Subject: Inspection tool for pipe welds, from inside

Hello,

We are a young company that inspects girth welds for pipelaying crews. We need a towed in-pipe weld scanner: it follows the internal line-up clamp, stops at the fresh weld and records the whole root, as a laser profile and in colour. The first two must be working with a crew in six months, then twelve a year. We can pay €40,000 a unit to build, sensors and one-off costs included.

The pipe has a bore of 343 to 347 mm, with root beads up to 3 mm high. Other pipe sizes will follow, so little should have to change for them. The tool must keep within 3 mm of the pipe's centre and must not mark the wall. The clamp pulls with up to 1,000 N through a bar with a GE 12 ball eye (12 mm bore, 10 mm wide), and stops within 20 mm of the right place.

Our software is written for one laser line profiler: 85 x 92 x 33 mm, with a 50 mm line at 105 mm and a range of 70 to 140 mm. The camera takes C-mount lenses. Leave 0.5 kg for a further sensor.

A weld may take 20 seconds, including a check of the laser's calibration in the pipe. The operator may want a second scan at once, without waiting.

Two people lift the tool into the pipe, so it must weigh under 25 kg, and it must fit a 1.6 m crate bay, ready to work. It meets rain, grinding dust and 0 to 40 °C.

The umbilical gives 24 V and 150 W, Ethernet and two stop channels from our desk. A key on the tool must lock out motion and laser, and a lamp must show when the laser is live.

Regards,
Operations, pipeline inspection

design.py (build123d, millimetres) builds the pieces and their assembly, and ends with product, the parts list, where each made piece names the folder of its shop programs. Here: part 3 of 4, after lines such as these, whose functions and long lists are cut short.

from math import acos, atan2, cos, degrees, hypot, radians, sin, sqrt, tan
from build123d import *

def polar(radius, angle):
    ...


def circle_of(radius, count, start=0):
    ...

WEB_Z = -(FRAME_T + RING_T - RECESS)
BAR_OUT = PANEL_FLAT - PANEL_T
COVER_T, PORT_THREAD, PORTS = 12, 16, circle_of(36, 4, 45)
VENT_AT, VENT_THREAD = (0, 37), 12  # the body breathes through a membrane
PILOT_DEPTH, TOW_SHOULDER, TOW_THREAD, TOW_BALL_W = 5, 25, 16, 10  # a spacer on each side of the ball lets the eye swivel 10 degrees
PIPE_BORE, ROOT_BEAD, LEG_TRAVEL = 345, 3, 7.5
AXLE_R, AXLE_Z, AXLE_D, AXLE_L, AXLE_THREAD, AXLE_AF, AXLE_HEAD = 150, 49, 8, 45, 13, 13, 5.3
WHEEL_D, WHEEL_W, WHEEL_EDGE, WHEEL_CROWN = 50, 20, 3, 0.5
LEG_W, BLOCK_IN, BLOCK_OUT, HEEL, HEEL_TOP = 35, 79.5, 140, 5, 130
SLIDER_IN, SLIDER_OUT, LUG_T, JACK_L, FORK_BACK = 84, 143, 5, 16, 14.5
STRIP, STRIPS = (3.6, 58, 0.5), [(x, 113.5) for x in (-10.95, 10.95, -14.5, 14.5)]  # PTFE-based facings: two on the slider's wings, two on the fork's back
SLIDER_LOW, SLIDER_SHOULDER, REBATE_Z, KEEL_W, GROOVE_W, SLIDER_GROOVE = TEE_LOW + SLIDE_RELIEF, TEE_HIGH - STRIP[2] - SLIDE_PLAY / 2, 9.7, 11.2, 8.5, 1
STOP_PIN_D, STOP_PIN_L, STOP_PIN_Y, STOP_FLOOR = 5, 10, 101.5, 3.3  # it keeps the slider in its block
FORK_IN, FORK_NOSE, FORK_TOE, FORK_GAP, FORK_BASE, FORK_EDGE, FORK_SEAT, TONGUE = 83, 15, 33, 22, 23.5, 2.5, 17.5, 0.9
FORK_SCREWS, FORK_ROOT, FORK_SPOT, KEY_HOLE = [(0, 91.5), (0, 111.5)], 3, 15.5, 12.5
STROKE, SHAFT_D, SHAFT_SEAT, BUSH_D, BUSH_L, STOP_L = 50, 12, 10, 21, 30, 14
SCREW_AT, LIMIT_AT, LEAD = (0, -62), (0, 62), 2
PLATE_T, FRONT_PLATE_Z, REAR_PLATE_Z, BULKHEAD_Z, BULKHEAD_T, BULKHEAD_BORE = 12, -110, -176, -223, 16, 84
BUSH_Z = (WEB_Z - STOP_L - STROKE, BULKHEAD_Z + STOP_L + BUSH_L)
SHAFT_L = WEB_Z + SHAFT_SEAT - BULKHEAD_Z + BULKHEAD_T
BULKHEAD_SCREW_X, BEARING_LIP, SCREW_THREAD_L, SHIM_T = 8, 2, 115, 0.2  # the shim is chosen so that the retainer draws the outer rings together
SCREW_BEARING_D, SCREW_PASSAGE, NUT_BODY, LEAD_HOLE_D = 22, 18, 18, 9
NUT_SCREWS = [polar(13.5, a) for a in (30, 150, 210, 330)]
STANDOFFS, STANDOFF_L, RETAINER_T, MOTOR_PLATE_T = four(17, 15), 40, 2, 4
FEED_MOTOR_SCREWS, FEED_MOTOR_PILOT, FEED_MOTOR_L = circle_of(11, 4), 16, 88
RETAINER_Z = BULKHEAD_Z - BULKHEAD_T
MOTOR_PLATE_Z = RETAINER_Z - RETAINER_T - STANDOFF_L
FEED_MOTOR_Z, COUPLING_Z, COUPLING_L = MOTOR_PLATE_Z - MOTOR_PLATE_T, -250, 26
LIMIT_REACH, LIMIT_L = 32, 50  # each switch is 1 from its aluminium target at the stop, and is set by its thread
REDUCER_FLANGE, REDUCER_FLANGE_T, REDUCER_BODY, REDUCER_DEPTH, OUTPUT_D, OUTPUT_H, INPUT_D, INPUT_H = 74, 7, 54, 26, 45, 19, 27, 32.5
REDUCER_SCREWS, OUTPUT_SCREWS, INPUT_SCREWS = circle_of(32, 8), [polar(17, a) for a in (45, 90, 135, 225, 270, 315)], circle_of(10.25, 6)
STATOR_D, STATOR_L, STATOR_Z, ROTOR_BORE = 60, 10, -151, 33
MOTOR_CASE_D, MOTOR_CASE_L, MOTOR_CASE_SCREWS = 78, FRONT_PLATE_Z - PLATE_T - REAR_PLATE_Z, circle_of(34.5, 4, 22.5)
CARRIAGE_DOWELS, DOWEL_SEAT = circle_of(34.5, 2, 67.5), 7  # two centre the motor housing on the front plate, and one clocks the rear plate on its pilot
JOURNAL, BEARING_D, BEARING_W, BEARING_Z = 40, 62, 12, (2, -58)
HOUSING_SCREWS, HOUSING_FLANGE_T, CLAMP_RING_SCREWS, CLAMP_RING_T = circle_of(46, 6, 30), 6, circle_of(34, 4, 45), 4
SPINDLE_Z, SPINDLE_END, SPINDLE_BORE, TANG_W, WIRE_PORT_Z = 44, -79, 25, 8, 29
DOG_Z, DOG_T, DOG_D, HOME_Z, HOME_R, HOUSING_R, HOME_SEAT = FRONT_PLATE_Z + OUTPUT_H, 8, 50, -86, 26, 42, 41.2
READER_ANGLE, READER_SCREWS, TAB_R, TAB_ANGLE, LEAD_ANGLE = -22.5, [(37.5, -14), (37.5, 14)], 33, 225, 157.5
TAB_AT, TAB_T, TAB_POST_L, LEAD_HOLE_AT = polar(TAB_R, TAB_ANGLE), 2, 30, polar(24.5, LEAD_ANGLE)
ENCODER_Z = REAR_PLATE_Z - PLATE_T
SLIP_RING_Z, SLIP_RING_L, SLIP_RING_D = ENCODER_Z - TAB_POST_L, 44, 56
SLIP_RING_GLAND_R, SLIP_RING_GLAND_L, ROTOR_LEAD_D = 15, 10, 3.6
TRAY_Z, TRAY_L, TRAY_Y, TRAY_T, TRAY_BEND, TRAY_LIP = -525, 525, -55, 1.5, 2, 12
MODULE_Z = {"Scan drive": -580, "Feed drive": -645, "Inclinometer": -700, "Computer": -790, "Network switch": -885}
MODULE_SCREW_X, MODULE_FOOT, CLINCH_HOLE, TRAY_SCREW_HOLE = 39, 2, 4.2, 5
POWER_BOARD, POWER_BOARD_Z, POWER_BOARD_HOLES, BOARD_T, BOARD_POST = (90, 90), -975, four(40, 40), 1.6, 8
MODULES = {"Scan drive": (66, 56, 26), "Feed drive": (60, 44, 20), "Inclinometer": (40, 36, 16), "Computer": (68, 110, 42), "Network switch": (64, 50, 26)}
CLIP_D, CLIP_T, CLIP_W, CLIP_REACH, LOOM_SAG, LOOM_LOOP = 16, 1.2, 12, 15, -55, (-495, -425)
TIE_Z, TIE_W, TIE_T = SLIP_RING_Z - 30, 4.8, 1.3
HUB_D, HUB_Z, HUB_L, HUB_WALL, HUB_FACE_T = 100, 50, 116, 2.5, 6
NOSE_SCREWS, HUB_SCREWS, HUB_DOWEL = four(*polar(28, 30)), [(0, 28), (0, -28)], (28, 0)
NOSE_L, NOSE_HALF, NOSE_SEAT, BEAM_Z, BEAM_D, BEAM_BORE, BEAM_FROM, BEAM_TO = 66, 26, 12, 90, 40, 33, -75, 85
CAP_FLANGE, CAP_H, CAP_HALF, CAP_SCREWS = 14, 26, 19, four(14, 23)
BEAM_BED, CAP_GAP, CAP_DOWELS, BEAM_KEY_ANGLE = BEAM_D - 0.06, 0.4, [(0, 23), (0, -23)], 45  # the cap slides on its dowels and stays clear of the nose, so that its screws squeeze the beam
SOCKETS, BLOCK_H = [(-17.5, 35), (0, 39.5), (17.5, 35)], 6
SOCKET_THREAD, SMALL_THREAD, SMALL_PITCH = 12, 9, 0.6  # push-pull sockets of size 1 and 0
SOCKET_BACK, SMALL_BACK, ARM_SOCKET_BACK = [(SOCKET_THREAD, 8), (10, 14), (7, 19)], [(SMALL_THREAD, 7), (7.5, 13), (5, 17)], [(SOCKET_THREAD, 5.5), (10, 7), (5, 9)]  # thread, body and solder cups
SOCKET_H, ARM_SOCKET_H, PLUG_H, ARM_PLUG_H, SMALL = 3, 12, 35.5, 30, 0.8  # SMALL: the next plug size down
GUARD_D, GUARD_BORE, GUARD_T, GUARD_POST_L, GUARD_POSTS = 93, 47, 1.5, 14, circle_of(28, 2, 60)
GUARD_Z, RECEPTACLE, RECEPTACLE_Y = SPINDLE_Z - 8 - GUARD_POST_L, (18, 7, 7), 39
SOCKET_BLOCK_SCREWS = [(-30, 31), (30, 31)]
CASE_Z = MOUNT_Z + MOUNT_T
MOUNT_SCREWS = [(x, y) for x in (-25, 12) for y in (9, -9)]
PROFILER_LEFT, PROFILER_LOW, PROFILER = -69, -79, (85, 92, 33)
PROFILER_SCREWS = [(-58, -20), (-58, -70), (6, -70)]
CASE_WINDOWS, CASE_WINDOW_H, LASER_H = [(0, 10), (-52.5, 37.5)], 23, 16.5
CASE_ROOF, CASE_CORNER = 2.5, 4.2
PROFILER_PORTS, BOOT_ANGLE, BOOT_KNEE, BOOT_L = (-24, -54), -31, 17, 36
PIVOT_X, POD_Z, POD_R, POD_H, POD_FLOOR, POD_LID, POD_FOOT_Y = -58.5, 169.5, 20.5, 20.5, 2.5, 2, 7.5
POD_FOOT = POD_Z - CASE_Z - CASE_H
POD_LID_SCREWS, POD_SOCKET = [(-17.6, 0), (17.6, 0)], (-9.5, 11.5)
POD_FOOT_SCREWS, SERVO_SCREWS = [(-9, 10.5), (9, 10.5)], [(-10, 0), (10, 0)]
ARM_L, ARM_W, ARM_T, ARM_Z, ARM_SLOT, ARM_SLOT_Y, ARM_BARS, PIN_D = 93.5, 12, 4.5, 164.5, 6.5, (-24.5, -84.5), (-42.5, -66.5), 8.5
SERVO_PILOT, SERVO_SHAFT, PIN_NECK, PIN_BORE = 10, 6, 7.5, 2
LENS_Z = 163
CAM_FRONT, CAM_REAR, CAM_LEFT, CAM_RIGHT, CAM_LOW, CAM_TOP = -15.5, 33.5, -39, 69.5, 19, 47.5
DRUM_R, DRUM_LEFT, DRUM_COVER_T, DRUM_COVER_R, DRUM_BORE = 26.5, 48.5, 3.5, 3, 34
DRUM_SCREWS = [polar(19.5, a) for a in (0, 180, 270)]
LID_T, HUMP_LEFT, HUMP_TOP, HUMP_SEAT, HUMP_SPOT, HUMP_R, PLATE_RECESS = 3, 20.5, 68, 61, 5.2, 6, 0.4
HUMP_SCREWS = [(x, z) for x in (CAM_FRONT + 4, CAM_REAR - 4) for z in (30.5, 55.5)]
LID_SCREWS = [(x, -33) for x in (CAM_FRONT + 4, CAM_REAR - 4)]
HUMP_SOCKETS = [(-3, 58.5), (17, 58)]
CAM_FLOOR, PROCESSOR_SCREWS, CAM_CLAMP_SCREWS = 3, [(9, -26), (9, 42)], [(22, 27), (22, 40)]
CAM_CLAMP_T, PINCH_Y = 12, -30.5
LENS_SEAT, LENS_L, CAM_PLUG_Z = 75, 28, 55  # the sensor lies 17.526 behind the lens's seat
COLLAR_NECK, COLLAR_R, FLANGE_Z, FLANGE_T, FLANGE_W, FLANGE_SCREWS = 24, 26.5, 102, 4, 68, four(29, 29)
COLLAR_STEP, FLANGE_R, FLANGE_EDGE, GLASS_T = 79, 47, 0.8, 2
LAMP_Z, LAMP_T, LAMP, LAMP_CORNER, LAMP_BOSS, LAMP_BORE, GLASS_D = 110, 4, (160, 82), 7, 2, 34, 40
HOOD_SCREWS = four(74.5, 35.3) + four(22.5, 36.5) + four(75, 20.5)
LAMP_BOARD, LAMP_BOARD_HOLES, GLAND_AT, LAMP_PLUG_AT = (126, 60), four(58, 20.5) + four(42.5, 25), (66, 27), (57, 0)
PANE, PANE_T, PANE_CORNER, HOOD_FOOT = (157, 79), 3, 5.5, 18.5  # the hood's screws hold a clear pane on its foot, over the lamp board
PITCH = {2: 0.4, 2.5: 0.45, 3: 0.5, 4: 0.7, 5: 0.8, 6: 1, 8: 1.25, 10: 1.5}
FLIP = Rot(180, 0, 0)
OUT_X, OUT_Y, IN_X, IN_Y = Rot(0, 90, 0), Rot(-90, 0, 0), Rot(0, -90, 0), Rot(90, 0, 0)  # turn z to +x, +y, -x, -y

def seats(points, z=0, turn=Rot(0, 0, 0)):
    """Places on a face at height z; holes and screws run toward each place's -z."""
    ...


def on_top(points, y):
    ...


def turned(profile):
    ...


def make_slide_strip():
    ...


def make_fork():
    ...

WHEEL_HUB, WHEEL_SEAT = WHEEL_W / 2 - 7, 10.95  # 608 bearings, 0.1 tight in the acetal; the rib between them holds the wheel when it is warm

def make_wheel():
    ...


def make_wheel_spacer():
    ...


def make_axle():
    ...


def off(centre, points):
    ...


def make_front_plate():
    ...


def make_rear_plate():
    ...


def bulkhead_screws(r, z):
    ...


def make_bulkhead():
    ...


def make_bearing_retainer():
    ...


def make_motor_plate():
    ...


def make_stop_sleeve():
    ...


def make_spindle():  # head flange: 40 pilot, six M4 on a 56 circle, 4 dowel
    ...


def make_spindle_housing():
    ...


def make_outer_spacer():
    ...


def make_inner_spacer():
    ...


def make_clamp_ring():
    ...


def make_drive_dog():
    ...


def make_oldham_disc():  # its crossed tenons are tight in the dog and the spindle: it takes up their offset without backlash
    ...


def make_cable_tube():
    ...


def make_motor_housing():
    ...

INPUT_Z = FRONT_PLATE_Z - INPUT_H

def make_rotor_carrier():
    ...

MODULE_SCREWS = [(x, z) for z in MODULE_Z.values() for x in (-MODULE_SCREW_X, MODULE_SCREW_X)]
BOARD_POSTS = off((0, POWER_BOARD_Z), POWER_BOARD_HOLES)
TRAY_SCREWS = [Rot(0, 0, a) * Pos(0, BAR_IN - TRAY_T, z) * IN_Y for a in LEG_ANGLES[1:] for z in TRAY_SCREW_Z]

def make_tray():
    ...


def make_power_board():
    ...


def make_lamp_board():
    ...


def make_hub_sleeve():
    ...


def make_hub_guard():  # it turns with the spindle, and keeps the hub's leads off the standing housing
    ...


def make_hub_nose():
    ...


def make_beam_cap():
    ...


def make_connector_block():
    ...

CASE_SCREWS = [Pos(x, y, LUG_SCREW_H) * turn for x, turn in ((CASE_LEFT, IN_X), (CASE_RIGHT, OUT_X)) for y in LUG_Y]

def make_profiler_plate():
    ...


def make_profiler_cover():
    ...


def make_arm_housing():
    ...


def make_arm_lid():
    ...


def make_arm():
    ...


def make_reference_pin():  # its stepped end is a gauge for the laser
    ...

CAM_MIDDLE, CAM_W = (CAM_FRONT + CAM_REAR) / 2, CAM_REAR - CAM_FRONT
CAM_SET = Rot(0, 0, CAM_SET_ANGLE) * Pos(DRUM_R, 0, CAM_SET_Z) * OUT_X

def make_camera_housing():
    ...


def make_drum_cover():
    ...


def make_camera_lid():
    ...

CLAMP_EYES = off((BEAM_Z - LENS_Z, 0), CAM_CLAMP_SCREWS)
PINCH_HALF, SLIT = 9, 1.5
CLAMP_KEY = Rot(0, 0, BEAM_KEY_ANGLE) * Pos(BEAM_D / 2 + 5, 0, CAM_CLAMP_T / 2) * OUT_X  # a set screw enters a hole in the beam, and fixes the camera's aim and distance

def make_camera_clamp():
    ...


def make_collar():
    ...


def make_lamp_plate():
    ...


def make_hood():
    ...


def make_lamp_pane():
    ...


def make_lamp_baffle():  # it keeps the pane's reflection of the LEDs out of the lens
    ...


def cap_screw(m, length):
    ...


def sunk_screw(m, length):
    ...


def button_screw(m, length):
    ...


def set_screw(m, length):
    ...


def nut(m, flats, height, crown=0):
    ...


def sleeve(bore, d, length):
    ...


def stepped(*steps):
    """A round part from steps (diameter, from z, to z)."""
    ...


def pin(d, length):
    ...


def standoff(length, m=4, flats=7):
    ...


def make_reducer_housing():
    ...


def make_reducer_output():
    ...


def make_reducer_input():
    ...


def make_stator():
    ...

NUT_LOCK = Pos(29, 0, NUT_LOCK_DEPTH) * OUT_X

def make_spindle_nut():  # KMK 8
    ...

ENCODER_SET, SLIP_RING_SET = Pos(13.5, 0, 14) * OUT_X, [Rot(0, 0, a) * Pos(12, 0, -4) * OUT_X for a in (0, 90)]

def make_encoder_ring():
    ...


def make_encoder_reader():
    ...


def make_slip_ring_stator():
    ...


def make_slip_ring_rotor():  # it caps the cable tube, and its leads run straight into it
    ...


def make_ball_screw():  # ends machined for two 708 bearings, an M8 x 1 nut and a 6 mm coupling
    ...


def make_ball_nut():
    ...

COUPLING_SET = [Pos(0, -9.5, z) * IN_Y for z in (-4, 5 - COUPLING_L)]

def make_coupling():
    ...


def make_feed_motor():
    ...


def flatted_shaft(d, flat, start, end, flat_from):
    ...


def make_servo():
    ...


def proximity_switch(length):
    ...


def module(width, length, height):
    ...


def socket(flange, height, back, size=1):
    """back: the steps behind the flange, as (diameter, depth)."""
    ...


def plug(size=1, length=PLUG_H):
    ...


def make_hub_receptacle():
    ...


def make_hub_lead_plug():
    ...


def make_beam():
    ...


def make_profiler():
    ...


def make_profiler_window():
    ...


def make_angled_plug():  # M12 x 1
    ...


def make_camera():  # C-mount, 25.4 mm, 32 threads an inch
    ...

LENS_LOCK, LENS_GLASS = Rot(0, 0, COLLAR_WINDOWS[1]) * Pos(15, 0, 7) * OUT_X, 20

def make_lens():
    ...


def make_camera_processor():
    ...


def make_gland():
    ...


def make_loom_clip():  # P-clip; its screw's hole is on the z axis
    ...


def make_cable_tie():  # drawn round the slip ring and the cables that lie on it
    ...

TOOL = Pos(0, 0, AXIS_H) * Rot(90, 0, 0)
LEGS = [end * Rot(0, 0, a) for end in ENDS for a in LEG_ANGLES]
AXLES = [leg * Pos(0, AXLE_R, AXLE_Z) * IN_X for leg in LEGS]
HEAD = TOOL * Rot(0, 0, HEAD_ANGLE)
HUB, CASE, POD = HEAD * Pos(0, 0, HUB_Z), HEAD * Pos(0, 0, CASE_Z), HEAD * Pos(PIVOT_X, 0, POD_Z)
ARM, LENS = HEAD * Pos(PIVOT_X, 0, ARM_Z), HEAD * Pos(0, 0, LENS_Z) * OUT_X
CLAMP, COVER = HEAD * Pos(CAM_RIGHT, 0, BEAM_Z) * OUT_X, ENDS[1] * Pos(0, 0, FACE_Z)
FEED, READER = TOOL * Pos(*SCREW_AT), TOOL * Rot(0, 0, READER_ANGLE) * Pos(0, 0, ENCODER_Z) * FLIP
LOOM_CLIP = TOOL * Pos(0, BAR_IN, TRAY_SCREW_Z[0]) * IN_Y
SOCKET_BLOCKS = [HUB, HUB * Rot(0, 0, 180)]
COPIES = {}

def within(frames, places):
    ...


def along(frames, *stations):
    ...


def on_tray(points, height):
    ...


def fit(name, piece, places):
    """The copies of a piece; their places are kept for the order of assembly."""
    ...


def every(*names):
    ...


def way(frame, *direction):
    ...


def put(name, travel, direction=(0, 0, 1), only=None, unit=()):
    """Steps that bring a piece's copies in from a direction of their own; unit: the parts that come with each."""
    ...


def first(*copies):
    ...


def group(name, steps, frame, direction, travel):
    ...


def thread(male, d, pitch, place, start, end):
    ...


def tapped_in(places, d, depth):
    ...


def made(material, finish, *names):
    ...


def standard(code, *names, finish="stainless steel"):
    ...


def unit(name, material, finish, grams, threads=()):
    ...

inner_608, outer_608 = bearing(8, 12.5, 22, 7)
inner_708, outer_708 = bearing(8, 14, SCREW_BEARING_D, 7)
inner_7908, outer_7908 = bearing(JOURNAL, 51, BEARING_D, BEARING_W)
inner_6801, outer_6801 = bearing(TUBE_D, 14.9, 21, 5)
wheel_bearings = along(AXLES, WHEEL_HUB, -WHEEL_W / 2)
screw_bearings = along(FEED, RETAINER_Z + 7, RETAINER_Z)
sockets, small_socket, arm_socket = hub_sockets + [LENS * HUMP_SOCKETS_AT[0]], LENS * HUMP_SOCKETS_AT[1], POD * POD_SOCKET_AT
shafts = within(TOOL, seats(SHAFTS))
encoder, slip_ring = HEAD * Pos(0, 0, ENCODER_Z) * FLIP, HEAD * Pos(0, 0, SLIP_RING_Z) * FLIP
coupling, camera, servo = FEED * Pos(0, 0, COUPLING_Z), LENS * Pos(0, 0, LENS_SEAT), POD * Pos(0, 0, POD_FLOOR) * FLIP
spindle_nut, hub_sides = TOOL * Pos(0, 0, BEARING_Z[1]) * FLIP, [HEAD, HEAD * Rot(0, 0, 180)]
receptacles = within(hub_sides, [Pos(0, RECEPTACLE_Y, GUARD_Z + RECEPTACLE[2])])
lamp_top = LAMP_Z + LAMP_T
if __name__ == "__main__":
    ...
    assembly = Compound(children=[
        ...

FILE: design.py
        *fit("Slide strip", make_slide_strip(), within(LEGS, seats(STRIPS[:2], SLIDER_SHOULDER) + seats(STRIPS[2:], FORK_BACK - STRIP[2]))),  # Slide strip
        *fit("Stop pin", pin(STOP_PIN_D, STOP_PIN_L), within(LEGS, [Pos(0, STOP_PIN_Y, FORK_BACK - SLIDER_GROOVE - STOP_PIN_L)])),  # Stop pin
        *fit("Jack screw", set_screw(5, JACK_L), within(LEGS, [Pos(0, HEEL_TOP + LEG_TRAVEL + JACK_L) * OUT_Y])),  # Jack screw
        *fit("Jack nut", nut(5, 8, 4.7), within(LEGS, [Pos(0, SLIDER_OUT) * OUT_Y])),  # Jack nut
        *fit("Fork", make_fork(), LEGS),  # Fork
        *fit("Fork washer", sleeve(6.4, 12, 1.6), within(LEGS, seats(FORK_SCREWS, FORK_SEAT))),  # Fork washer
        *fit("Fork screw", cap_screw(6, 12), within(LEGS, seats(FORK_SCREWS, FORK_SEAT + 1.6))),  # Fork screw
        *fit("Wheel", make_wheel(), AXLES),  # Wheel
        *fit("Wheel bearing outer", outer_608, wheel_bearings),  # Wheel bearing outer
        *fit("Wheel bearing inner", inner_608, wheel_bearings),  # Wheel bearing inner
        *fit("Wheel spacer", make_wheel_spacer(), along(AXLES, -WHEEL_HUB)),  # Wheel spacer
        *fit("Wheel shim", sleeve(AXLE_D + 0.1, 12, (FORK_GAP - WHEEL_W) / 2), along(AXLES, WHEEL_W / 2, -FORK_GAP / 2)),  # Wheel shim
        *fit("Axle", make_axle(), within(AXLES, [Pos(0, 0, LEG_W / 2) * Rot(0, 0, 30)])),  # Axle
        *fit("Axle nut", nut(8, 13, 6.8, 2.4), within(AXLES, [Pos(0, 0, -LEG_W / 2) * FLIP])),  # Axle nut

        *fit("Guide shaft", pin(SHAFT_D, SHAFT_L), along(shafts, RETAINER_Z)),  # Guide shaft
        *fit("Stop sleeve", make_stop_sleeve(), along(shafts, WEB_Z - STOP_L) + along(shafts, BULKHEAD_Z)),  # Stop sleeve
        *fit("Bulkhead", make_bulkhead(), along(TOOL, BULKHEAD_Z)),  # Bulkhead
        *fit("Bulkhead screw", sunk_screw(4, 20), within(TOOL, bulkhead_screws(BAR_OUT - 0.2, BULKHEAD_Z - BULKHEAD_T / 2))),  # Bulkhead screw
        *fit("Bearing shim", sleeve(16, SCREW_BEARING_D - 0.1, SHIM_T), along(FEED, BULKHEAD_Z - BEARING_LIP)),  # Bearing shim
        *fit("Screw bearing outer", outer_708, screw_bearings),  # Screw bearing outer
        *fit("Screw bearing inner", inner_708, screw_bearings),  # Screw bearing inner
        *fit("Bearing retainer", make_bearing_retainer(), along(FEED, RETAINER_Z)),  # Bearing retainer
        *fit("Ball screw", make_ball_screw(), along(FEED, BULKHEAD_Z - BEARING_LIP)),  # Ball screw
        *fit("Ball screw lock nut", nut(8, 13, 6.8, 2.4), FEED * Pos(0, 0, RETAINER_Z) * FLIP),  # Ball screw lock nut
        *fit("Standoff", standoff(STANDOFF_L), within(FEED, seats(STANDOFFS, RETAINER_Z - RETAINER_T, FLIP))),  # Standoff
        *fit("Coupling", make_coupling(), coupling),  # Coupling
        *fit("Coupling screw", set_screw(4, 6), [coupling * p * Pos(0, 0, -sunk_in) for p, sunk_in in zip(COUPLING_SET, (0.5, 1))]),  # Coupling screw

        *fit("Motor plate", make_motor_plate(), along(FEED, MOTOR_PLATE_Z)),  # Motor plate
        *fit("Motor plate screw", cap_screw(4, 12), within(FEED, seats(STANDOFFS, FEED_MOTOR_Z, FLIP))),  # Motor plate screw
        *fit("Feed motor", make_feed_motor(), along(FEED, FEED_MOTOR_Z)),  # Feed motor
        *fit("Feed motor shaft", flatted_shaft(6, 5.5, -9.9, 20, 5), along(FEED * Rot(0, 0, 180), FEED_MOTOR_Z)),  # Feed motor shaft
        *fit("Feed motor screw", cap_screw(3, 10), within(FEED, seats(FEED_MOTOR_SCREWS, MOTOR_PLATE_Z))),  # Feed motor screw

        *fit("Front plate", make_front_plate(), along(TOOL, FRONT_PLATE_Z)),  # Front plate
        *fit("Rear plate", make_rear_plate(), along(TOOL, REAR_PLATE_Z)),  # Rear plate
        *fit("Ball bush", sleeve(SHAFT_D + 0.02, BUSH_D, BUSH_L), along(shafts, BUSH_Z[0] - BUSH_L) + along(shafts, BUSH_Z[1] - BUSH_L)),  # Ball bush
        *fit("Ball nut", make_ball_nut(), along(FEED, ENCODER_Z)),  # Ball nut
        *fit("Ball nut screw", cap_screw(4, 16), within(FEED, seats(NUT_SCREWS, ENCODER_Z - 5, FLIP))),  # Ball nut screw
        *fit("Limit switch", proximity_switch(LIMIT_L), within(TOOL, seats([LIMIT_AT], FRONT_PLATE_Z + LIMIT_REACH) + seats([LIMIT_AT], ENCODER_Z - LIMIT_REACH - 2, FLIP))),  # Limit switch
        *fit("Motor housing", make_motor_housing(), along(TOOL, REAR_PLATE_Z)),  # Motor housing
        *fit("Carriage dowel", pin(4, 12), within(TOOL, seats(CARRIAGE_DOWELS, FRONT_PLATE_Z - PLATE_T - DOWEL_SEAT) + seats(CARRIAGE_DOWELS[:1], REAR_PLATE_Z + DOWEL_SEAT, FLIP))),  # Carriage dowel
        *fit("Motor housing screw", cap_screw(4, 16), within(TOOL, seats(MOTOR_CASE_SCREWS, FRONT_PLATE_Z - 5))),  # Motor housing screw
        *fit("Rear plate screw", cap_screw(4, 20), within(TOOL, seats(MOTOR_CASE_SCREWS, ENCODER_Z, FLIP))),  # Rear plate screw
        *fit("Stator", make_stator(), TOOL * Pos(0, 0, STATOR_Z) * FLIP),  # Stator
        *fit("Rotor", sleeve(ROTOR_BORE, 41.8, STATOR_L), TOOL * Pos(0, 0, STATOR_Z) * FLIP),  # Rotor
        *fit("Rotor carrier", make_rotor_carrier(), along(TOOL, INPUT_Z)),  # Rotor carrier
        *fit("Rotor screw", cap_screw(3, 8), within(TOOL, seats(INPUT_SCREWS, INPUT_Z - 4, FLIP))),  # Rotor screw
        *fit("Reducer housing", make_reducer_housing(), along(TOOL, FRONT_PLATE_Z)),  # Reducer housing
        *fit("Reducer input", make_reducer_input(), along(TOOL, FRONT_PLATE_Z)),  # Reducer input
        *fit("Reducer output", make_reducer_output(), along(HEAD, FRONT_PLATE_Z)),  # Reducer output
        *fit("Reducer screw", cap_screw(3, 16), within(TOOL, seats(REDUCER_SCREWS, FRONT_PLATE_Z + REDUCER_FLANGE_T))),  # Reducer screw
        *fit("Drive dog", make_drive_dog(), along(HEAD, DOG_Z)),  # Drive dog
        *fit("Dog screw", cap_screw(3, 8), within(HEAD, seats(OUTPUT_SCREWS, DOG_Z + DOG_T - 4))),  # Dog screw
        *fit("Oldham disc", make_oldham_disc(), along(HEAD, DOG_Z + DOG_T)),  # Oldham disc
        *fit("Cable tube", make_cable_tube(), along(HEAD, DOG_Z + DOG_T)),  # Cable tube
        *fit("Tube bearing outer", outer_6801, along(TOOL, REAR_PLATE_Z - 3)),  # Tube bearing outer
        *fit("Tube bearing inner", inner_6801, along(TOOL, REAR_PLATE_Z - 3)),  # Tube bearing inner
        *fit("Encoder ring", make_encoder_ring(), encoder),  # Encoder ring
        *fit("Encoder screw", set_screw(4, 6), encoder * ENCODER_SET * Pos(0, 0, -1.5)),  # Encoder screw
        *fit("Encoder reader", make_encoder_reader(), READER),  # Encoder reader
        *fit("Reader screw", cap_screw(3, 16), within(READER, seats(READER_SCREWS, 10))),  # Reader screw
        *fit("Slip ring stator", make_slip_ring_stator(), TOOL * Rot(0, 0, TAB_ANGLE) * Pos(0, 0, SLIP_RING_Z) * FLIP),  # Slip ring stator
        *fit("Slip ring rotor", make_slip_ring_rotor(), slip_ring),  # Slip ring rotor
        *fit("Slip ring screw", set_screw(3, 6), within(slip_ring, SLIP_RING_SET)),  # Slip ring screw
        *fit("Cable tie", make_cable_tie(), along(TOOL, TIE_Z)),  # Cable tie
        *fit("Tab post", standoff(TAB_POST_L), within(TOOL, seats([TAB_AT], ENCODER_Z, FLIP))),  # Tab post
        *fit("Tab screw", cap_screw(4, 8), within(TOOL, seats([TAB_AT], SLIP_RING_Z - TAB_T, FLIP))),  # Tab screw
        *fit("Spindle housing", make_spindle_housing(), along(TOOL, FRONT_PLATE_Z)),  # Spindle housing
        *fit("Housing screw", cap_screw(4, 16), within(TOOL, seats(HOUSING_SCREWS, FRONT_PLATE_Z + HOUSING_FLANGE_T))),  # Housing screw
        *fit("Home switch", proximity_switch(24), TOOL * Pos(HOME_R, 0, HOME_Z) * IN_X),  # Home switch
        *fit("Switch nut", nut(8, 13, 4), within(TOOL, [Pos(*LIMIT_AT, FRONT_PLATE_Z), Pos(*LIMIT_AT, ENCODER_Z) * FLIP, Pos(HOME_SEAT, 0, HOME_Z) * OUT_X])),  # Switch nut
        *fit("Spindle bearing outer", outer_7908, along(TOOL, *BEARING_Z)),  # Spindle bearing outer
        *fit("Spindle bearing inner", inner_7908, along(TOOL, *BEARING_Z)),  # Spindle bearing inner
        *fit("Outer spacer", make_outer_spacer(), along(TOOL, BEARING_Z[1] + BEARING_W)),  # Outer spacer
        *fit("Inner spacer", make_inner_spacer(), along(TOOL, BEARING_Z[1] + BEARING_W)),  # Inner spacer
        *fit("Clamp ring", make_clamp_ring(), along(TOOL, BEARING_Z[1] - CLAMP_RING_T)),  # Clamp ring
        *fit("Clamp ring screw", cap_screw(3, 10), within(TOOL, seats(CLAMP_RING_SCREWS, BEARING_Z[1] - CLAMP_RING_T, FLIP))),  # Clamp ring screw
        *fit("Spindle", make_spindle(), along(HEAD, SPINDLE_Z)),  # Spindle
        *fit("Spindle nut", make_spindle_nut(), spindle_nut),  # Spindle nut
        *fit("Spindle nut screw", set_screw(6, 8), spindle_nut * NUT_LOCK * Pos(0, 0, -0.5)),  # Spindle nut screw
        *fit("Guard post", standoff(GUARD_POST_L, 3, 5.5), within(HEAD, seats(GUARD_POSTS, GUARD_Z + GUARD_POST_L, FLIP))),  # Guard post
        *fit("Hub guard", make_hub_guard(), along(HEAD, GUARD_Z)),  # Hub guard
        *fit("Guard screw", button_screw(3, 6), within(HEAD, seats(GUARD_POSTS, GUARD_Z - GUARD_T, FLIP))),  # Guard screw
        *fit("Hub receptacle", make_hub_receptacle(), receptacles),  # Hub receptacle
        *fit("Hub lead plug", make_hub_lead_plug(), receptacles),  # Hub lead plug

        *fit("Tray", make_tray(), along(TOOL, TRAY_Z)),  # Tray
        *fit("Tray screw", button_screw(4, 10), within(TOOL, TRAY_SCREWS)),  # Tray screw
        *fit("Loom clip", make_loom_clip(), LOOM_CLIP),  # Loom clip
        *fit("Loom clip screw", button_screw(4, 10), along(LOOM_CLIP, 2 * CLIP_T)),  # Loom clip screw
        *fit("Tray nut", turned([(1.5, -0.9), (2.1, -0.9), (2.1, 0), (3.15, 0), (3.15, 1.5), (1.5, 1.5)]), [p * FLIP for p in on_tray(MODULE_SCREWS, 0)]),  # Tray nut
        *fit("Board post", sleeve(3, 4.2, BOARD_POST), on_tray(BOARD_POSTS, 0)),  # Board post
        *fit("Scan drive", module(*MODULES["Scan drive"]), on_tray([(0, MODULE_Z["Scan drive"])], TRAY_T)),  # Scan drive
        *fit("Feed drive", module(*MODULES["Feed drive"]), on_tray([(0, MODULE_Z["Feed drive"])], TRAY_T)),  # Feed drive
        *fit("Inclinometer", module(*MODULES["Inclinometer"]), on_tray([(0, MODULE_Z["Inclinometer"])], TRAY_T)),  # Inclinometer
        *fit("Computer", module(*MODULES["Computer"]), on_tray([(0, MODULE_Z["Computer"])], TRAY_T)),  # Computer
        *fit("Network switch", module(*MODULES["Network switch"]), on_tray([(0, MODULE_Z["Network switch"])], TRAY_T)),  # Network switch
        *fit("Module screw", cap_screw(3, 6), on_tray(MODULE_SCREWS, TRAY_T + MODULE_FOOT)),  # Module screw
        *fit("Power board", make_power_board(), on_tray([(0, POWER_BOARD_Z)], BOARD_POST)),  # Power board
        *fit("Power board screw", cap_screw(3, 6), on_tray(BOARD_POSTS, BOARD_POST + BOARD_T)),  # Power board screw

        *fit("Hub sleeve", make_hub_sleeve(), HUB),  # Hub sleeve
        *fit("Hub dowel", pin(4, 16), HUB * Pos(*HUB_DOWEL, -HUB_FACE_T - 6)),  # Hub dowel
        *fit("Hub screw", sunk_screw(4, 12), within(HUB, seats(HUB_SCREWS, -0.2))),  # Hub screw
        *fit("Hub nose", make_hub_nose(), HUB),  # Hub nose
        *fit("Nose screw", cap_screw(4, 25), within(HUB, seats(NOSE_SCREWS, NOSE_SEAT))),  # Nose screw
        *fit("Connector block", make_connector_block(), SOCKET_BLOCKS),  # Connector block
        *fit("Connector block screw", sunk_screw(3, 12), within(SOCKET_BLOCKS, seats(SOCKET_BLOCK_SCREWS, BLOCK_H))),  # Connector block screw
        *fit("Socket", socket(15, SOCKET_H, SOCKET_BACK), sockets),  # Socket
        *fit("Arm socket", socket(13, ARM_SOCKET_H, ARM_SOCKET_BACK), arm_socket),  # Arm socket
        *fit("Small socket", socket(12, SOCKET_H, SMALL_BACK, SMALL), small_socket),  # Small socket
        *fit("Plug", plug(), along(sockets, SOCKET_H)),  # Plug
        *fit("Arm plug", plug(1, ARM_PLUG_H), along(arm_socket, ARM_SOCKET_H)),  # Arm plug
        *fit("Small plug", plug(SMALL), along(small_socket, SOCKET_H)),  # Small plug
        *fit("Beam dowel", pin(4, 16), along(HEAD, BEAM_Z - BEAM_D / 2 + 3 - 16)),  # Beam dowel
        *fit("Beam", make_beam(), HEAD * Pos(BEAM_FROM, 0, BEAM_Z) * OUT_X),  # Beam
        *fit("Beam cap", make_beam_cap(), along(HEAD, BEAM_Z)),  # Beam cap
        *fit("Cap dowel", pin(3, 12), within(HEAD, seats(CAP_DOWELS, BEAM_Z - 5))),  # Cap dowel
        *fit("Beam cap screw", cap_screw(3, 25), within(HEAD, seats(CAP_SCREWS, BEAM_Z + CAP_FLANGE))),  # Beam cap screw

        *fit("Profiler plate", make_profiler_plate(), CASE),  # Profiler plate
        *fit("Profiler plate screw", sunk_screw(4, 12), within(CASE, seats(MOUNT_SCREWS, -0.2))),  # Profiler plate screw
        *fit("Profiler", make_profiler(), CASE),  # Profiler
        *fit("Profiler window", make_profiler_window(), CASE * Pos(PROFILER_LEFT, PROFILER_LOW + PROFILER[1] / 2, LASER_H)),  # Profiler window
        *fit("Profiler screw", cap_screw(4, 30), within(CASE, seats(PROFILER_SCREWS, PROFILER[2] - 8.5))),  # Profiler screw
        *fit("Profiler plug", make_angled_plug(), [CASE * Pos(PROFILER_LEFT + PROFILER[0], y, LASER_H) * OUT_X for y in PROFILER_PORTS]),  # Profiler plug
        *fit("Profiler cover", make_profiler_cover(), CASE),  # Profiler cover
        *fit("Profiler cover screw", sunk_screw(2.5, 8), within(CASE, CASE_SCREWS)),  # Profiler cover screw
        *fit("Arm housing", make_arm_housing(), POD),  # Arm housing
        *fit("Arm housing screw", button_screw(2.5, 8), within(POD, seats(POD_FOOT_SCREWS, -POD_FOOT - CASE_ROOF, FLIP))),  # Arm housing screw
        *fit("Arm lid", make_arm_lid(), along(POD, POD_H)),  # Arm lid
        *fit("Arm lid screw", sunk_screw(2, 6), within(POD, seats(POD_LID_SCREWS, POD_H + POD_LID))),  # Arm lid screw
        *fit("Arm servo", make_servo(), servo),  # Arm servo
        *fit("Arm servo shaft", flatted_shaft(SERVO_SHAFT, SERVO_SHAFT - 0.5, -4.4, POD_FLOOR + POD_Z - ARM_Z, 2.6), servo * Rot(0, 0, -90)),  # Arm servo shaft
        *fit("Arm servo screw", sunk_screw(2, 5), within(POD, seats(SERVO_SCREWS, 0, FLIP))),  # Arm servo screw
        *fit("Arm", make_arm(), ARM),  # Arm
        *fit("Arm screw", set_screw(2.5, 3), ARM * Pos(ARM_W / 2 - 0.5, 0, ARM_T / 2) * OUT_X),  # Arm screw
        *fit("Reference pin", make_reference_pin(), ARM * Pos(0, -ARM_L, ARM_T)),  # Reference pin

        *fit("Camera housing", make_camera_housing(), LENS),  # Camera housing
        *fit("Camera clamp", make_camera_clamp(), CLAMP),  # Camera clamp
        *fit("Camera clamp screw", cap_screw(4, 20), within(CLAMP, seats(CLAMP_EYES, CAM_CLAMP_T))),  # Camera clamp screw
        *fit("Pinch screw", cap_screw(4, 16), CLAMP * Pos(-PINCH_HALF, PINCH_Y, CAM_CLAMP_T / 2) * IN_X),  # Pinch screw
        *fit("Clamp key screw", set_screw(4, 8), CLAMP * CLAMP_KEY),  # Clamp key screw
        *fit("Drum cover", make_drum_cover(), along(LENS, DRUM_LEFT)),  # Drum cover
        *fit("Drum screw", sunk_screw(2.5, 30), within(LENS, seats(DRUM_SCREWS, DRUM_LEFT - DRUM_COVER_T + 0.3, FLIP))),  # Drum screw
        *fit("Camera", make_camera(), camera),  # Camera
        *fit("Camera screw", set_screw(4, 8), LENS * CAM_SET * Pos(0, 0, DRUM_BORE / 2 - 0.05 + 8 - DRUM_R)),  # Camera screw
        *fit("Camera plug", stepped((6, -4, 0), (7, 0, 5)), within(LENS, on_top([(0, CAM_PLUG_Z)], DRUM_BORE / 2))),  # Camera plug
        *fit("Lens", make_lens(), camera),  # Lens
        *fit("Lens glass", stepped((LENS_GLASS, 6, LENS_L - 2)), camera),  # Lens glass
        *fit("Lens lock screw", stepped((2, -3, 0), (2.6, 0, 4), (4.4, 4, 8)), camera * LENS_LOCK),  # Lens lock screw
        *fit("Camera processor", make_camera_processor(), within(LENS, on_top([(CAM_MIDDLE, 8)], CAM_LOW + CAM_FLOOR))),  # Camera processor
        *fit("Processor screw", cap_screw(2.5, 5), within(LENS, on_top(PROCESSOR_SCREWS, CAM_LOW + CAM_FLOOR + 2))),  # Processor screw
        *fit("Camera lid", make_camera_lid(), LENS),  # Camera lid
        *fit("Hump screw", cap_screw(2.5, 20), within(LENS, on_top(HUMP_SCREWS, HUMP_SEAT))),  # Hump screw
        *fit("Camera lid screw", sunk_screw(2.5, 8), within(LENS, on_top(LID_SCREWS, CAM_TOP + LID_T))),  # Camera lid screw
        *fit("Collar", make_collar(), LENS),  # Collar
        *fit("Flange screw", sunk_screw(3, 10), within(LENS, seats(FLANGE_SCREWS, FLANGE_Z, FLIP))),  # Flange screw
        *fit("Lamp plate", make_lamp_plate(), along(LENS, LAMP_Z)),  # Lamp plate
        *fit("Lens window", stepped((GLASS_D, -GLASS_T, 0)), along(LENS, lamp_top)),  # Lens window
        *fit("Lamp gland", make_gland(), within(LENS, seats([GLAND_AT], LAMP_Z, FLIP))),  # Lamp gland
        *fit("Lamp board", make_lamp_board(), along(LENS, lamp_top + LAMP_BOSS)),  # Lamp board
        *fit("Lamp board screw", cap_screw(2.5, 6), within(LENS, seats(LAMP_BOARD_HOLES, lamp_top + LAMP_BOSS + BOARD_T))),  # Lamp board screw
        *fit("Hood", make_hood(), along(LENS, lamp_top)),  # Hood
        *fit("Lamp baffle", make_lamp_baffle(), along(LENS, lamp_top)),  # Lamp baffle
        *fit("Lamp pane", make_lamp_pane(), along(LENS, lamp_top + HOOD_FOOT)),  # Lamp pane
        *fit("Hood screw", cap_screw(2.5, 25), within(LENS, seats(HOOD_SCREWS, lamp_top + HOOD_FOOT + PANE_T))),  # Hood screw
    ])

    ALLOY, ORANGE, DARK, NYLON = "aluminium 6061-T6", "#c8620e anodised aluminium", "#4b4d50 anodised aluminium", "#48494b plastic"
    REDUCER = "strain wave reducer, hollow unit 14, 100 to 1, 7.8 N m, bore 14"
    MOTOR = "frameless brushless motor kit, 60 across, 24 V winding, 0.5 N m, 5 A, with Hall sensors"
    GEAR_MOTOR = "planetary gear motor 28 mm, 24 V, 1100 rpm, 0.05 N m, 0.4 A, encoder"
    SCREW_BEARING = "angular contact ball bearing 708, 8 x 22 x 7, sealed, ground for light preload in pairs"
    BALL_SCREW = f"ball screw and nut 10 x {LEAD}, thread {SCREW_THREAD_L} long, 2.4 kN"
    SERVO = "flat geared servo actuator 26 x 17.5, hardened 6 mm shaft, 24 V, 0.1 N m, with encoder and RS-485 driver"
    SLIP_RING = f"shaft-end slip ring 56 with 12 mm socket, two gigabit channels, 4 x 2 A, 4 signal ways, rotor leads {ROTOR_LEAD_D} mm"
    ENCODER = "magnetic encoder ring and reader 41, bore 12, absolute 18 bit"
    SPINDLE_BEARING = "angular contact ball bearing 7908, 40 x 62 x 12, sealed, ground for light preload in pairs"
    PROFILER_UNIT = "laser line profiler 85 x 92 x 33, class 2M, 50 mm line at 105 mm stand-off, depth 70 to 140, 24 V 6 W"
    OBJECTIVE = f"C-mount lens 12 mm f/2.8, focus from 60 mm, 30 x {LENS_L}"
    OWN, FORWARD, REARWARD, AXIS = Pos(), (0, 0, 1), (0, 0, -1), way(TOOL, 0, 0, 1)
    port_thread = [thread(True, PORT_THREAD, 1.5, OWN, 0, -COVER_T)]
    socket_thread = lambda back, pitch=1: [thread(True, back[0][0], pitch, OWN, 0, -back[0][1])]
    SIX = range(1, 7)

    spindle_unit = (first("Spindle housing-1") + put("Spindle bearing outer", 130, REARWARD, [1], ["Spindle bearing inner"])
                    + group("spindle", first("Spindle-1") + put("Guard post", 110) + put("Hub guard", 110, REARWARD) + put("Guard screw", 15) + put("Hub receptacle", 25), TOOL, FORWARD, 130)
                    + put("Inner spacer", 120, REARWARD) + put("Outer spacer", 120, REARWARD) + put("Spindle bearing outer", 70, REARWARD, [2], ["Spindle bearing inner"]) + put("Clamp ring", 60, REARWARD)
                    + group("spindle nut", first("Spindle nut-1") + put("Spindle nut screw", 15), TOOL, REARWARD, 60)
                    + put("Clamp ring screw", 60) + put("Hub dowel", 15) + put("Home switch", 25, REARWARD) + put("Switch nut", 20, only=[3]))
    carriage = (first("Front plate-1") + put("Ball bush", 30, only=[1, 2]) + put("Limit switch", 60, only=[1]) + put("Switch nut", 40, only=[1])
                + group("motor", first("Motor housing-1") + put("Carriage dowel", 10, only=[1, 2]) + put("Carriage dowel", 10, only=[3]) + put("Stator", 35), TOOL, REARWARD, 20) + put("Motor housing screw", 25)
                + group("reducer", first("Reducer housing-1", "Reducer input-1", "Reducer output-1") + put("Rotor carrier", 10, REARWARD) + put("Rotor screw", 30) + put("Rotor", 20), TOOL, FORWARD, 70)
                + put("Reducer screw", 25) + group("dog", first("Drive dog-1") + put("Cable tube", 15, REARWARD), TOOL, FORWARD, 190) + put("Dog screw", 20) + put("Oldham disc", 15)
                + group("spindle unit", spindle_unit, TOOL, FORWARD, 45) + put("Housing screw", 20)
                + group("rear plate", first("Rear plate-1") + put("Tube bearing outer", 10, unit=["Tube bearing inner"]) + put("Ball bush", 30, REARWARD, [3, 4]) + put("Tab post", 15), TOOL, REARWARD, 100)
                + put("Rear plate screw", 25) + put("Limit switch", 60, only=[2]) + put("Switch nut", 40, only=[2]) + put("Encoder ring", 85) + put("Encoder screw", 15) + put("Encoder reader", 30) + put("Reader screw", 25)
                + put("Slip ring stator", 65, unit=["Slip ring rotor"]) + put("Slip ring screw", 25) + put("Tab screw", 55) + [{"put": ["Cable tie-1"], "in_place": "tied"}] + put("Ball nut", 90, REARWARD, unit=["Ball screw"]) + put("Ball nut screw", 20))
    tray = (first("Tray-1") + put("Tray nut", 10) + put("Board post", 12, REARWARD) + [step for name in MODULE_Z for step in put(name, 40)] + put("Module screw", 15)
            + put("Power board", 30) + put("Power board screw", 15))
    body = (first("End ring-1") + put("Guide shaft", 20, REARWARD) + put("Stop sleeve", 220, REARWARD, [1, 2]) + group("carriage", carriage, TOOL, REARWARD, 310)
            + put("Stop sleeve", 45, REARWARD, [3, 4]) + put("Bulkhead", 60, REARWARD) + put("Bearing shim", 45, REARWARD)
            + [step for k in (1, 2) for step in put("Screw bearing outer", 45, REARWARD, [k], ["Screw bearing inner"])] + put("Ball screw lock nut", 25) + put("Bearing retainer", 30, REARWARD)
            + put("Standoff", 15) + put("Coupling", 40, REARWARD)
            + group("feed motor", first("Feed motor-1", "Feed motor shaft-1") + put("Motor plate", 25) + put("Feed motor screw", 15), TOOL, REARWARD, 30)
            + put("Motor plate screw", 15) + put("Coupling screw", 30) + put("Longeron", 230, REARWARD) + put("Rim screw", 20, only=range(1, 7)) + put("Bulkhead screw", 25)
            + [{"put": [name], "path": [way(place, 0, 0, -5), way(place, 0, 60, 0)]} for name, place in zip(every("Front panel"), COPIES["Front panel"])]
            + group("tray", tray, TOOL, REARWARD, 560) + put("Tray screw", 15) + put("Loom clip", 20) + put("Loom clip screw", 15)
            + [{"put": [name], "path": [way(place, 0, 0, -5), way(place, 0, 60, 0)]} for name, place in zip(every("Rear panel"), COPIES["Rear panel"])]
            + put("Joint ring", 60, (*polar(1, 150), 0)) + put("Rim screw", 20, only=range(7, 13))
            + put("End ring", 20, only=[2]) + put("Rim screw", 20, only=range(13, 19)) + put("Frame", 70, only=[1])
            + [step for k, j in ((1, 4), (2, 6), (3, 5)) for step in group(f"rod {k}", first(f"Tie rod-{k}") + put("Rod plug", 30, only=[k, j]), TOOL, REARWARD, 30) + put("Rod screw", 35, only=[k])]
            + put("Frame", 20, only=[2]) + put("Frame screw", 35) + put("Rod screw", 35, only=[4, 5, 6]) + put("Hub seal", 70) + put("Hub ring", 70) + put("Face screw", 20, only=[1, 2, 3])
            + group("rear cover", first("Rear cover-1") + put("Clevis", 10) + put("Clevis screw", 20) + put("Tow spacer", 30, (0, 1, 0)) + put("Tow pin", 45)
                    + [step for name in ("Power inlet", "Data inlet", "Key switch", "Emission lamp", "Vent") for step in put(name, 25)], COVER, FORWARD, 30) + put("Face screw", 20, only=[4, 5, 6]))
    wheel_units = (put("Wheel block", 20) + put("Block screw", 30) + put("Leg spring", 40)                   + [step for k in SIX for step in group(f"slider {k}", first(f"Slider-{k}") + put("Slide strip", 5, only=[4 * k - 3, 4 * k - 2]), LEGS[k - 1], (0, 1, 0), 65)] + put("Stop pin", 15)
                   + put("Jack screw", 20) + put("Jack nut", 15)                   + [step for k in SIX for step in group(f"fork {k}", first(f"Fork-{k}") + put("Slide strip", 5, REARWARD, [4 * k - 1, 4 * k]), LEGS[k - 1], FORWARD, 20)] + put("Fork washer", 15) + put("Fork screw", 25)
                   + [step for k in SIX for step in group(
                       f"wheel {k}", first(f"Wheel-{k}") + put("Wheel bearing outer", 10, FORWARD, [2 * k - 1], ["Wheel bearing inner"]) + put("Wheel spacer", 20, REARWARD, [k])
                       + put("Wheel bearing outer", 10, REARWARD, [2 * k], ["Wheel bearing inner"]), LEGS[k - 1], FORWARD, 45)]
                   + put("Wheel shim", 35, (0, 1, 0)) + put("Axle", 50) + put("Axle nut", 15))
    arm_unit = (first("Arm housing-1") + put("Arm servo", 30, REARWARD, unit=["Arm servo shaft"]) + put("Arm servo screw", 15) + put("Arm socket", 15) + put("Arm lid", 10) + put("Arm lid screw", 10)
                + group("arm", first("Arm-1") + put("Reference pin", 25), HEAD, REARWARD, 15) + put("Arm screw", 20))
    lamp = (first("Lamp plate-1") + put("Lens window", 10) + put("Lamp gland", 10) + put("Lamp board", 10) + put("Lamp board screw", 10) + put("Hood", 15) + put("Lamp baffle", 40)
            + put("Lamp pane", 20) + put("Hood screw", 45) + put("Collar", 10, REARWARD) + put("Flange screw", 15))
    camera_unit = (first("Camera housing-1") + put("Camera processor", 30) + put("Processor screw", 30) + put("Camera clamp", 10) + put("Camera clamp screw", 25)
                   + put("Camera", 25) + put("Lens", 10, unit=["Lens glass"]) + group("lamp", lamp, LENS, FORWARD, 45) + put("Drum cover", 40, (0, -1, 0)) + put("Drum screw", 35) + put("Camera screw", 15) + put("Lens lock screw", 20)
                   + put("Camera plug", 40) + group("camera lid", first("Camera lid-1") + put("Socket", 22, only=[7]) + put("Small socket", 20), LENS, (0, 1, 0), 15) + put("Hump screw", 30) + put("Camera lid screw", 12))
    head = (put("Hub sleeve", 125) + put("Hub screw", 15) + put("Hub lead plug", 30)
            + [step for k in (1, 2) for step in group(f"connector block {k}", first(f"Connector block-{k}") + put("Socket", 22, only=range(3 * k - 2, 3 * k + 1)), HEAD, FORWARD, 20)]
            + put("Connector block screw", 15) + group("nose", first("Hub nose-1") + put("Beam dowel", 35), HEAD, FORWARD, 15) + put("Nose screw", 55) + put("Plug", 12, only=SIX)
            + put("Beam", 30, (-1, 0, 0)) + group("beam cap", first("Beam cap-1") + put("Cap dowel", 10, REARWARD), HEAD, FORWARD, 30) + put("Beam cap screw", 40)
            + put("Profiler plate", 15) + put("Profiler plate screw", 15) + put("Profiler", 40, unit=["Profiler window"]) + put("Profiler screw", 40) + put("Profiler plug", 15)
            + group("profiler cover", first("Profiler cover-1") + group("arm unit", arm_unit, HEAD, FORWARD, 25) + put("Arm housing screw", 12), HEAD, FORWARD, 45)
            + put("Profiler cover screw", 12) + group("camera unit", camera_unit, LENS, FORWARD, 130) + put("Clamp key screw", 15) + put("Pinch screw", 20)
            + put("Plug", 12, only=[7]) + put("Arm plug", 12) + put("Small plug", 12))

    side = lambda r, angle, *stations: [(*polar(r, angle), z) for z in stations]
    boots = [(*off((PROFILER_LEFT + PROFILER[0] + BOOT_KNEE, y), [polar(BOOT_L + more, BOOT_ANGLE)])[0], CASE_Z + LASER_H) for y, more in zip(sorted(PROFILER_PORTS * 2), (2, 34, 2, 37))]
    hump = [(y, LENS_Z - x) for x, y in HUMP_SOCKETS]
    glands, fan_out, arm_plug = SLIP_RING_Z - SLIP_RING_L - SLIP_RING_GLAND_L, ENCODER_Z - 17, (POD_SOCKET[0], POD_Z + POD_SOCKET[1])
    to_gland = lambda k: side(SLIP_RING_GLAND_R, TAB_ANGLE + 90 * k, glands - 40, glands)
    on_wall = PIPE_BORE / 2 - AXLE_R - WHEEL_D / 2
    tails = (FRONT_PLATE_Z + LIMIT_REACH - LIMIT_L - 6, ENCODER_Z - LIMIT_REACH + LIMIT_L + 4)

    product = {
        "name": "In-pipe girth weld scanner",
        "yearly": 12,

        "pieces": {
            **made(ALLOY, ORANGE, "End ring", "Joint ring", "Tie rod", "Rod plug", "Hub ring", "Rear cover", "Wheel block", "Connector block", "Profiler plate", "Arm housing", "Arm lid", "Collar", "Lamp plate"),
            **made("aluminium 7075-T6", ORANGE, "Arm"),
            **made(ALLOY, DARK, "Frame", "Camera housing", "Camera lid", "Drum cover", "Camera clamp", "Profiler cover"),
            **made("aluminium 7075-T6", DARK, "Fork", "Clevis"),
            **made("aluminium 7075-T6", "#8e9092 anodised aluminium", "Slider", "Drive dog"),
            **made(ALLOY, "#8e9092 anodised aluminium", "Hub sleeve", "Hub nose", "Beam cap"),
            **made(ALLOY, "aluminium", "Longeron", "Bulkhead", "Bearing retainer", "Motor plate", "Front plate", "Rear plate", "Motor housing", "Rotor carrier", "Spindle housing", "Clamp ring"),
            **made("aluminium 5052-H32", DARK, "Front panel", "Rear panel"),
            **made("aluminium 5052-H32", "aluminium", "Tray", "Hub guard"),
            **made("stainless steel 303", "stainless steel", "Wheel spacer", "Spindle", "Reference pin", "Outer spacer", "Inner spacer"),
            "Axle": {"folder": "axle", "material": "stainless steel 303", "finish": "stainless steel", "threads": [thread(True, AXLE_D, PITCH[AXLE_D], OWN, AXLE_THREAD - AXLE_L, -AXLE_L)]},
            **made("stainless steel 304", "stainless steel", "Cable tube"),
            **made("acetal (POM)", "white plastic", "Wheel", "Stop sleeve"),
            **made("acetal (POM)", "black plastic", "Oldham disc", "Lamp baffle"),
            **made("spring steel", "blackened steel", "Leg spring"),
            **made("PC", "clear", "Lamp pane"),
            **made("PA12", NYLON, "Hood"),
            **made("FR4", "green", "Power board"),
            **made("FR4", "white", "Lamp board"),
            **standard("ISO4762 M2.5x5", "Processor screw"),
            **standard("ISO4762 M2.5x6", "Lamp board screw"),
            **standard("ISO4762 M2.5x20", "Hump screw"),
            **standard("ISO4762 M2.5x25", "Hood screw"),
            **standard("ISO4762 M3x6", "Module screw", "Power board screw"),
            **standard("ISO4762 M3x8", "Rotor screw", "Dog screw"),
            **standard("ISO4762 M3x10", "Feed motor screw", "Clamp ring screw"),
            **standard("ISO4762 M3x16", "Reducer screw", "Reader screw"),
            **standard("ISO4762 M3x25", "Beam cap screw"),
            **standard("ISO4762 M4x8", "Tab screw"),
            **standard("ISO4762 M4x12", "Motor plate screw"),
            **standard("ISO4762 M4x16", "Ball nut screw", "Motor housing screw", "Housing screw", "Pinch screw"),
            **standard("ISO4762 M4x20", "Rear plate screw", "Camera clamp screw"),
            **standard("ISO4762 M4x25", "Nose screw"),
            **standard("ISO4762 M4x30", "Profiler screw"),
            **standard("ISO4762 M5x20", "Clevis screw"),
            **standard("ISO4762 M6x12", "Fork screw", finish="blackened steel"),
            **standard("ISO4762 M6x25", "Frame screw", finish="blackened steel"),
            **standard("ISO10642 M2x5", "Arm servo screw"),
            **standard("ISO10642 M2x6", "Arm lid screw"),
            **standard("ISO10642 M2.5x8", "Profiler cover screw", "Camera lid screw"),
            **standard("ISO7380 M2.5x8", "Arm housing screw"),
            **standard("ISO10642 M2.5x30", "Drum screw"),
            **standard("ISO10642 M3x10", "Flange screw"),
            **standard("ISO10642 M3x12", "Connector block screw"),
            **standard("ISO10642 M4x12", "Hub screw", "Profiler plate screw"),
            **standard("ISO10642 M4x20", "Bulkhead screw"),
            **standard("ISO10642 M5x16", "Face screw", "Block screw"),
            **standard("ISO10642 M8x30", "Rod screw"),
            **standard("ISO7380 M3x6", "Guard screw"),
            **standard("ISO7380 M3x12", "Rim screw"),
            **standard("ISO7380 M4x10", "Tray screw", "Loom clip screw"),
            **standard("ISO4026 M2.5x3", "Arm screw"),
            **standard("ISO4026 M3x6", "Slip ring screw"),
            **standard("ISO4026 M4x6", "Coupling screw", "Encoder screw"),
            **standard("ISO4026 M4x8", "Camera screw", "Clamp key screw"),
            **standard("ISO4026 M6x8", "Spindle nut screw"),
            **standard(f"ISO4026 M5x{JACK_L}", "Jack screw"),
            **standard("ISO4032 M5", "Jack nut"),
            **standard("ISO10511 M8", "Axle nut"),
            **standard("ISO10511 M8x1", "Ball screw lock nut"),
            **standard("ISO4035 M8x1", "Switch nut"),
            **standard("ISO7089 M6", "Fork washer", finish="blackened steel"),
            **standard("ISO2338 3x12", "Cap dowel"),
            **standard("ISO2338 4x12", "Carriage dowel"),
            **standard("ISO2338 4x16", "Hub dowel", "Beam dowel"),
            **standard(f"ISO2338 {STOP_PIN_D}x{STOP_PIN_L}", "Stop pin"),
            **standard("CLINCH M3", "Tray nut"),
            **standard(f"STANDOFF M3x{BOARD_POST}", "Board post"),
            **standard("BEARING 608", "Wheel bearing outer", "Wheel bearing inner"),
            **standard("BEARING 6801", "Tube bearing outer", "Tube bearing inner"),
            "Screw bearing outer": unit(SCREW_BEARING, "bearing steel", "ground steel", 8),
            "Screw bearing inner": unit(SCREW_BEARING, "bearing steel", "ground steel", 4),
            "Bearing shim": unit(f"shim ring 16 x 22 x {SHIM_T}, steel, DIN 988", "steel", "steel", 0.3),
            "Wheel shim": unit("shim washer 8 x 12 x 1", "stainless steel", "stainless steel", 0.5),
            "Slide strip": unit(f"plain bearing strip {STRIP[2]} thick, stainless steel back with PTFE sliding face, cut to {STRIP[0]} x {STRIP[1]}", "stainless steel", "#6e5a45 plastic", 0.5),
            "Tow pin": unit(f"shoulder screw ISO 7379 12 x {TOW_SHOULDER}, thread M10 x {TOW_THREAD}", "alloy steel", "blackened steel", 45, [thread(True, 10, 1.5, OWN, -TOW_SHOULDER, -TOW_SHOULDER - TOW_THREAD)]),
            **{name: unit(f"hexagon standoff M4 x {length}, male-female, 7 across flats", "brass", "nickel", grams, [thread(True, 4, 0.7, OWN, 0, -8), *tapped_in([Pos(0, 0, length)], 4, 10)])
               for name, length, grams in (("Standoff", STANDOFF_L, 13), ("Tab post", TAB_POST_L, 10))},
            "Guard post": unit(f"hexagon standoff M3 x {GUARD_POST_L}, male-female, 5.5 across flats", "brass", "nickel", 3, [thread(True, 3, 0.5, OWN, 0, -6), *tapped_in([Pos(0, 0, GUARD_POST_L)], 3, 7.5)]),
            "Tow spacer": unit("rod end spacer 12 x 15 x 3", "stainless steel", "stainless steel", 1.5),
            "Vent": unit("membrane vent M12 x 1.5, IP 68, 16 l/min at 12 mbar", "PA6", "black plastic", 3, [thread(True, VENT_THREAD, 1.5, OWN, 0, -10)]),
            "Loom clip": unit(f"P-clip {CLIP_D} mm, band 12 wide, rubber-lined steel", "steel", "zinc steel", 8),
            "Cable tie": unit("nylon cable tie, 4.8 wide, 300 long", "PA6", "black plastic", 2),
            "Hub seal": unit("U-cup lip seal, machined to order for a groove 100 x 106 x 5, FKM, greased", "rubber FKM", "black rubber", 6),
            "Guide shaft": unit(f"hardened ground shaft 12 h6 x {SHAFT_L}", "hardened shaft steel", "ground steel", 196),
            "Ball bush": unit("linear ball bush 12 x 21 x 30, standard, 410 N", "bearing steel", "ground steel", 42),
            "Ball screw": unit(BALL_SCREW, "alloy steel", "ground steel", 75, [thread(True, 8, 1, OWN, -14, -24)]),
            "Ball nut": unit(BALL_SCREW, "alloy steel", "ground steel", 55),
            "Coupling": unit("flexible beam coupling 19 x 26, bores 6, 1 N m", "aluminium", "aluminium", 15, tapped_in(COUPLING_SET, 4, 6.5)),
            "Feed motor": unit(GEAR_MOTOR, "steel and zinc", "steel", 185, tapped_in(seats(FEED_MOTOR_SCREWS), 3, 7)),
            "Feed motor shaft": unit(GEAR_MOTOR, "steel C45", "steel", 6),
            "Limit switch": unit("inductive proximity switch M8 x 1 x 50, 24 V, 2 mm on all metals (factor 1)", "stainless steel", "nickel", 18, [thread(True, 8, 1, OWN, -1.5, -LIMIT_L)]),
            "Home switch": unit("inductive proximity switch M8 x 1 x 24, 24 V, 2 mm on all metals (factor 1)", "stainless steel", "nickel", 10, [thread(True, 8, 1, OWN, -1.5, -24)]),
            "Stator": unit(MOTOR, "laminated silicon steel", "copper", 135),
            "Rotor": unit(MOTOR, "steel ring with neodymium magnets", "nickel", 40),
            "Reducer housing": unit(REDUCER, "alloy steel", "grey steel", 483),
            "Reducer output": unit(REDUCER, "bearing steel", "bright steel", 142, tapped_in(seats(circle_of(17, 8), OUTPUT_H), 3, 4.5)),
            "Reducer input": unit(REDUCER, "alloy steel", "bright steel", 74, tapped_in(seats(INPUT_SCREWS, -INPUT_H, FLIP), 3, 4.5)),
            "Spindle bearing outer": unit(SPINDLE_BEARING, "bearing steel", "ground steel", 65),
            "Spindle bearing inner": unit(SPINDLE_BEARING, "bearing steel", "ground steel", 47),
            "Spindle nut": unit("lock nut KMK 8, M40 x 1.5, 58 x 11, with locking insert", "alloy steel", "blackened steel", 105, [thread(False, JOURNAL, 1.5, OWN, 0, 11), *tapped_in([NUT_LOCK], 6, 8.5)]),
            "Encoder ring": unit(ENCODER, "steel", "blackened steel", 110, tapped_in([ENCODER_SET], 4, 7.5)),
            "Encoder reader": unit(ENCODER, "zinc die casting", "zinc", 32),
            "Slip ring stator": unit(SLIP_RING, "aluminium", "black paint", 170),
            "Slip ring rotor": unit(SLIP_RING, "aluminium", "aluminium", 60, tapped_in(SLIP_RING_SET, 3, 6)),
            "Scan drive": unit("brushless servo drive 24 V, 5 A, 15 A peak, RS-485, two position trigger outputs", "aluminium", "black paint", 130),
            "Feed drive": unit("dc servo drive 24 V, 0.4 A, 0.8 A peak", "aluminium", "black paint", 80),
            "Inclinometer": unit("inclinometer module, 360 deg, 24 V", "aluminium", "blue paint", 55),
            "Computer": unit("fanless embedded computer 24 V 20 W", "aluminium", "black paint", 380),
            "Network switch": unit("gigabit network switch, 5 ports, 24 V 3 W", "aluminium", "grey paint", 110),
            "Power inlet": unit("sealed panel plug M12, 5 poles, 24 V 12 A, with two stop channels and their feedback", "brass", "nickel", 22, port_thread),
            "Data inlet": unit("sealed panel socket M12 X, gigabit", "brass", "nickel", 22, port_thread),
            "Key switch": unit("sealed key switch 16 mm, 24 V 2 A, key comes out when off", "zinc", "nickel", 30, port_thread),
            "Emission lamp": unit("sealed LED emission lamp 16 mm, 24 V 20 mA", "brass", "red plastic", 14, port_thread),
            "Socket": unit("keyed push-pull socket, size 1, slotted flange, M12 x 1, 22 long", "brass", "nickel", 11, socket_thread(SOCKET_BACK)),
            "Arm socket": unit("keyed push-pull socket, size 1, protruding shell, 4 ways, M12 x 1, 21 long", "brass", "nickel", 11, socket_thread(ARM_SOCKET_BACK)),
            "Small socket": unit("keyed push-pull socket, size 0, slotted flange, M9 x 0.6, 20 long", "brass", "nickel", 6, socket_thread(SMALL_BACK, SMALL_PITCH)),
            "Small plug": unit("keyed push-pull plug, size 0, 10 mm, with latch", "brass", "#c9cacd chrome", 10),
            "Plug": unit("keyed push-pull plug, size 1, 12 mm, with latch", "brass", "#c9cacd chrome", 18),
            "Arm plug": unit("keyed push-pull plug, size 1, 12 mm, short, with latch", "brass", "#c9cacd chrome", 16),
            "Hub receptacle": unit("keyed wire-to-wire receptacle, 20 ways at 1.25, 2 A, crimp contacts", "PA6", "black plastic", 1),
            "Hub lead plug": unit("keyed wire-to-wire plug, 20 ways at 1.25, 2 A, with latches", "PA6", "black plastic", 1),
            "Camera plug": unit("push-on coaxial plug 6 mm, video and supply", "brass", "brass", 2),
            "Beam": unit(f"woven carbon fibre tube 40 x 33, cut to {BEAM_TO - BEAM_FROM} and drilled", "carbon fibre composite", "#38383b plastic", 100),
            "Profiler": unit(PROFILER_UNIT, "aluminium", "black paint", 365, [thread(True, 12, 1, Pos(PROFILER_LEFT + PROFILER[0], y, LASER_H) * OUT_X, 0, 8) for y in PROFILER_PORTS]),
            "Profiler window": unit(PROFILER_UNIT, "glass", "#b0560c plastic", 6),
            "Profiler plug": unit("moulded angled cable plug M12 x 1", "TPU", "#3a3a3c rubber", 22, [thread(False, 12, 1, OWN, 1, 9.5)]),
            "Arm servo": unit(SERVO, "steel and plastic", "black plastic", 26, tapped_in(seats(SERVO_SCREWS), 2, 3.5)),
            "Arm servo shaft": unit(SERVO, "hardened shaft steel", "steel", 2.5),
            "Camera": unit("colour camera head 34 x 26, C-mount, 5 V 1 W", "aluminium", "black paint", 42, [thread(False, 25.4, 0.794, OWN, 0, -5)]),
            "Lens": unit(OBJECTIVE, "aluminium", "#4a4a4c paint", 31, [thread(True, 25.4, 0.794, OWN, 0, -4), *tapped_in([LENS_LOCK], 2, 4)]),
            "Lens glass": unit(OBJECTIVE, "glass", "clear", 16),
            "Lens lock screw": unit("knurled lens locking screw M2", "stainless steel", "stainless steel", 1, [thread(True, 2, 0.4, OWN, 0, -3)]),
            "Camera processor": unit("gigabit camera processor module, 24 V 3 W", "aluminium", "black paint", 45),
            "Lens window": unit("coated glass window 40 x 2", "glass", "clear", 6),
            "Lamp gland": unit("cable gland M8 x 1.25 for 4 mm cable", "brass", "nickel", 5, [thread(True, 8, 1.25, OWN, 0, -LAMP_T)]),
        },
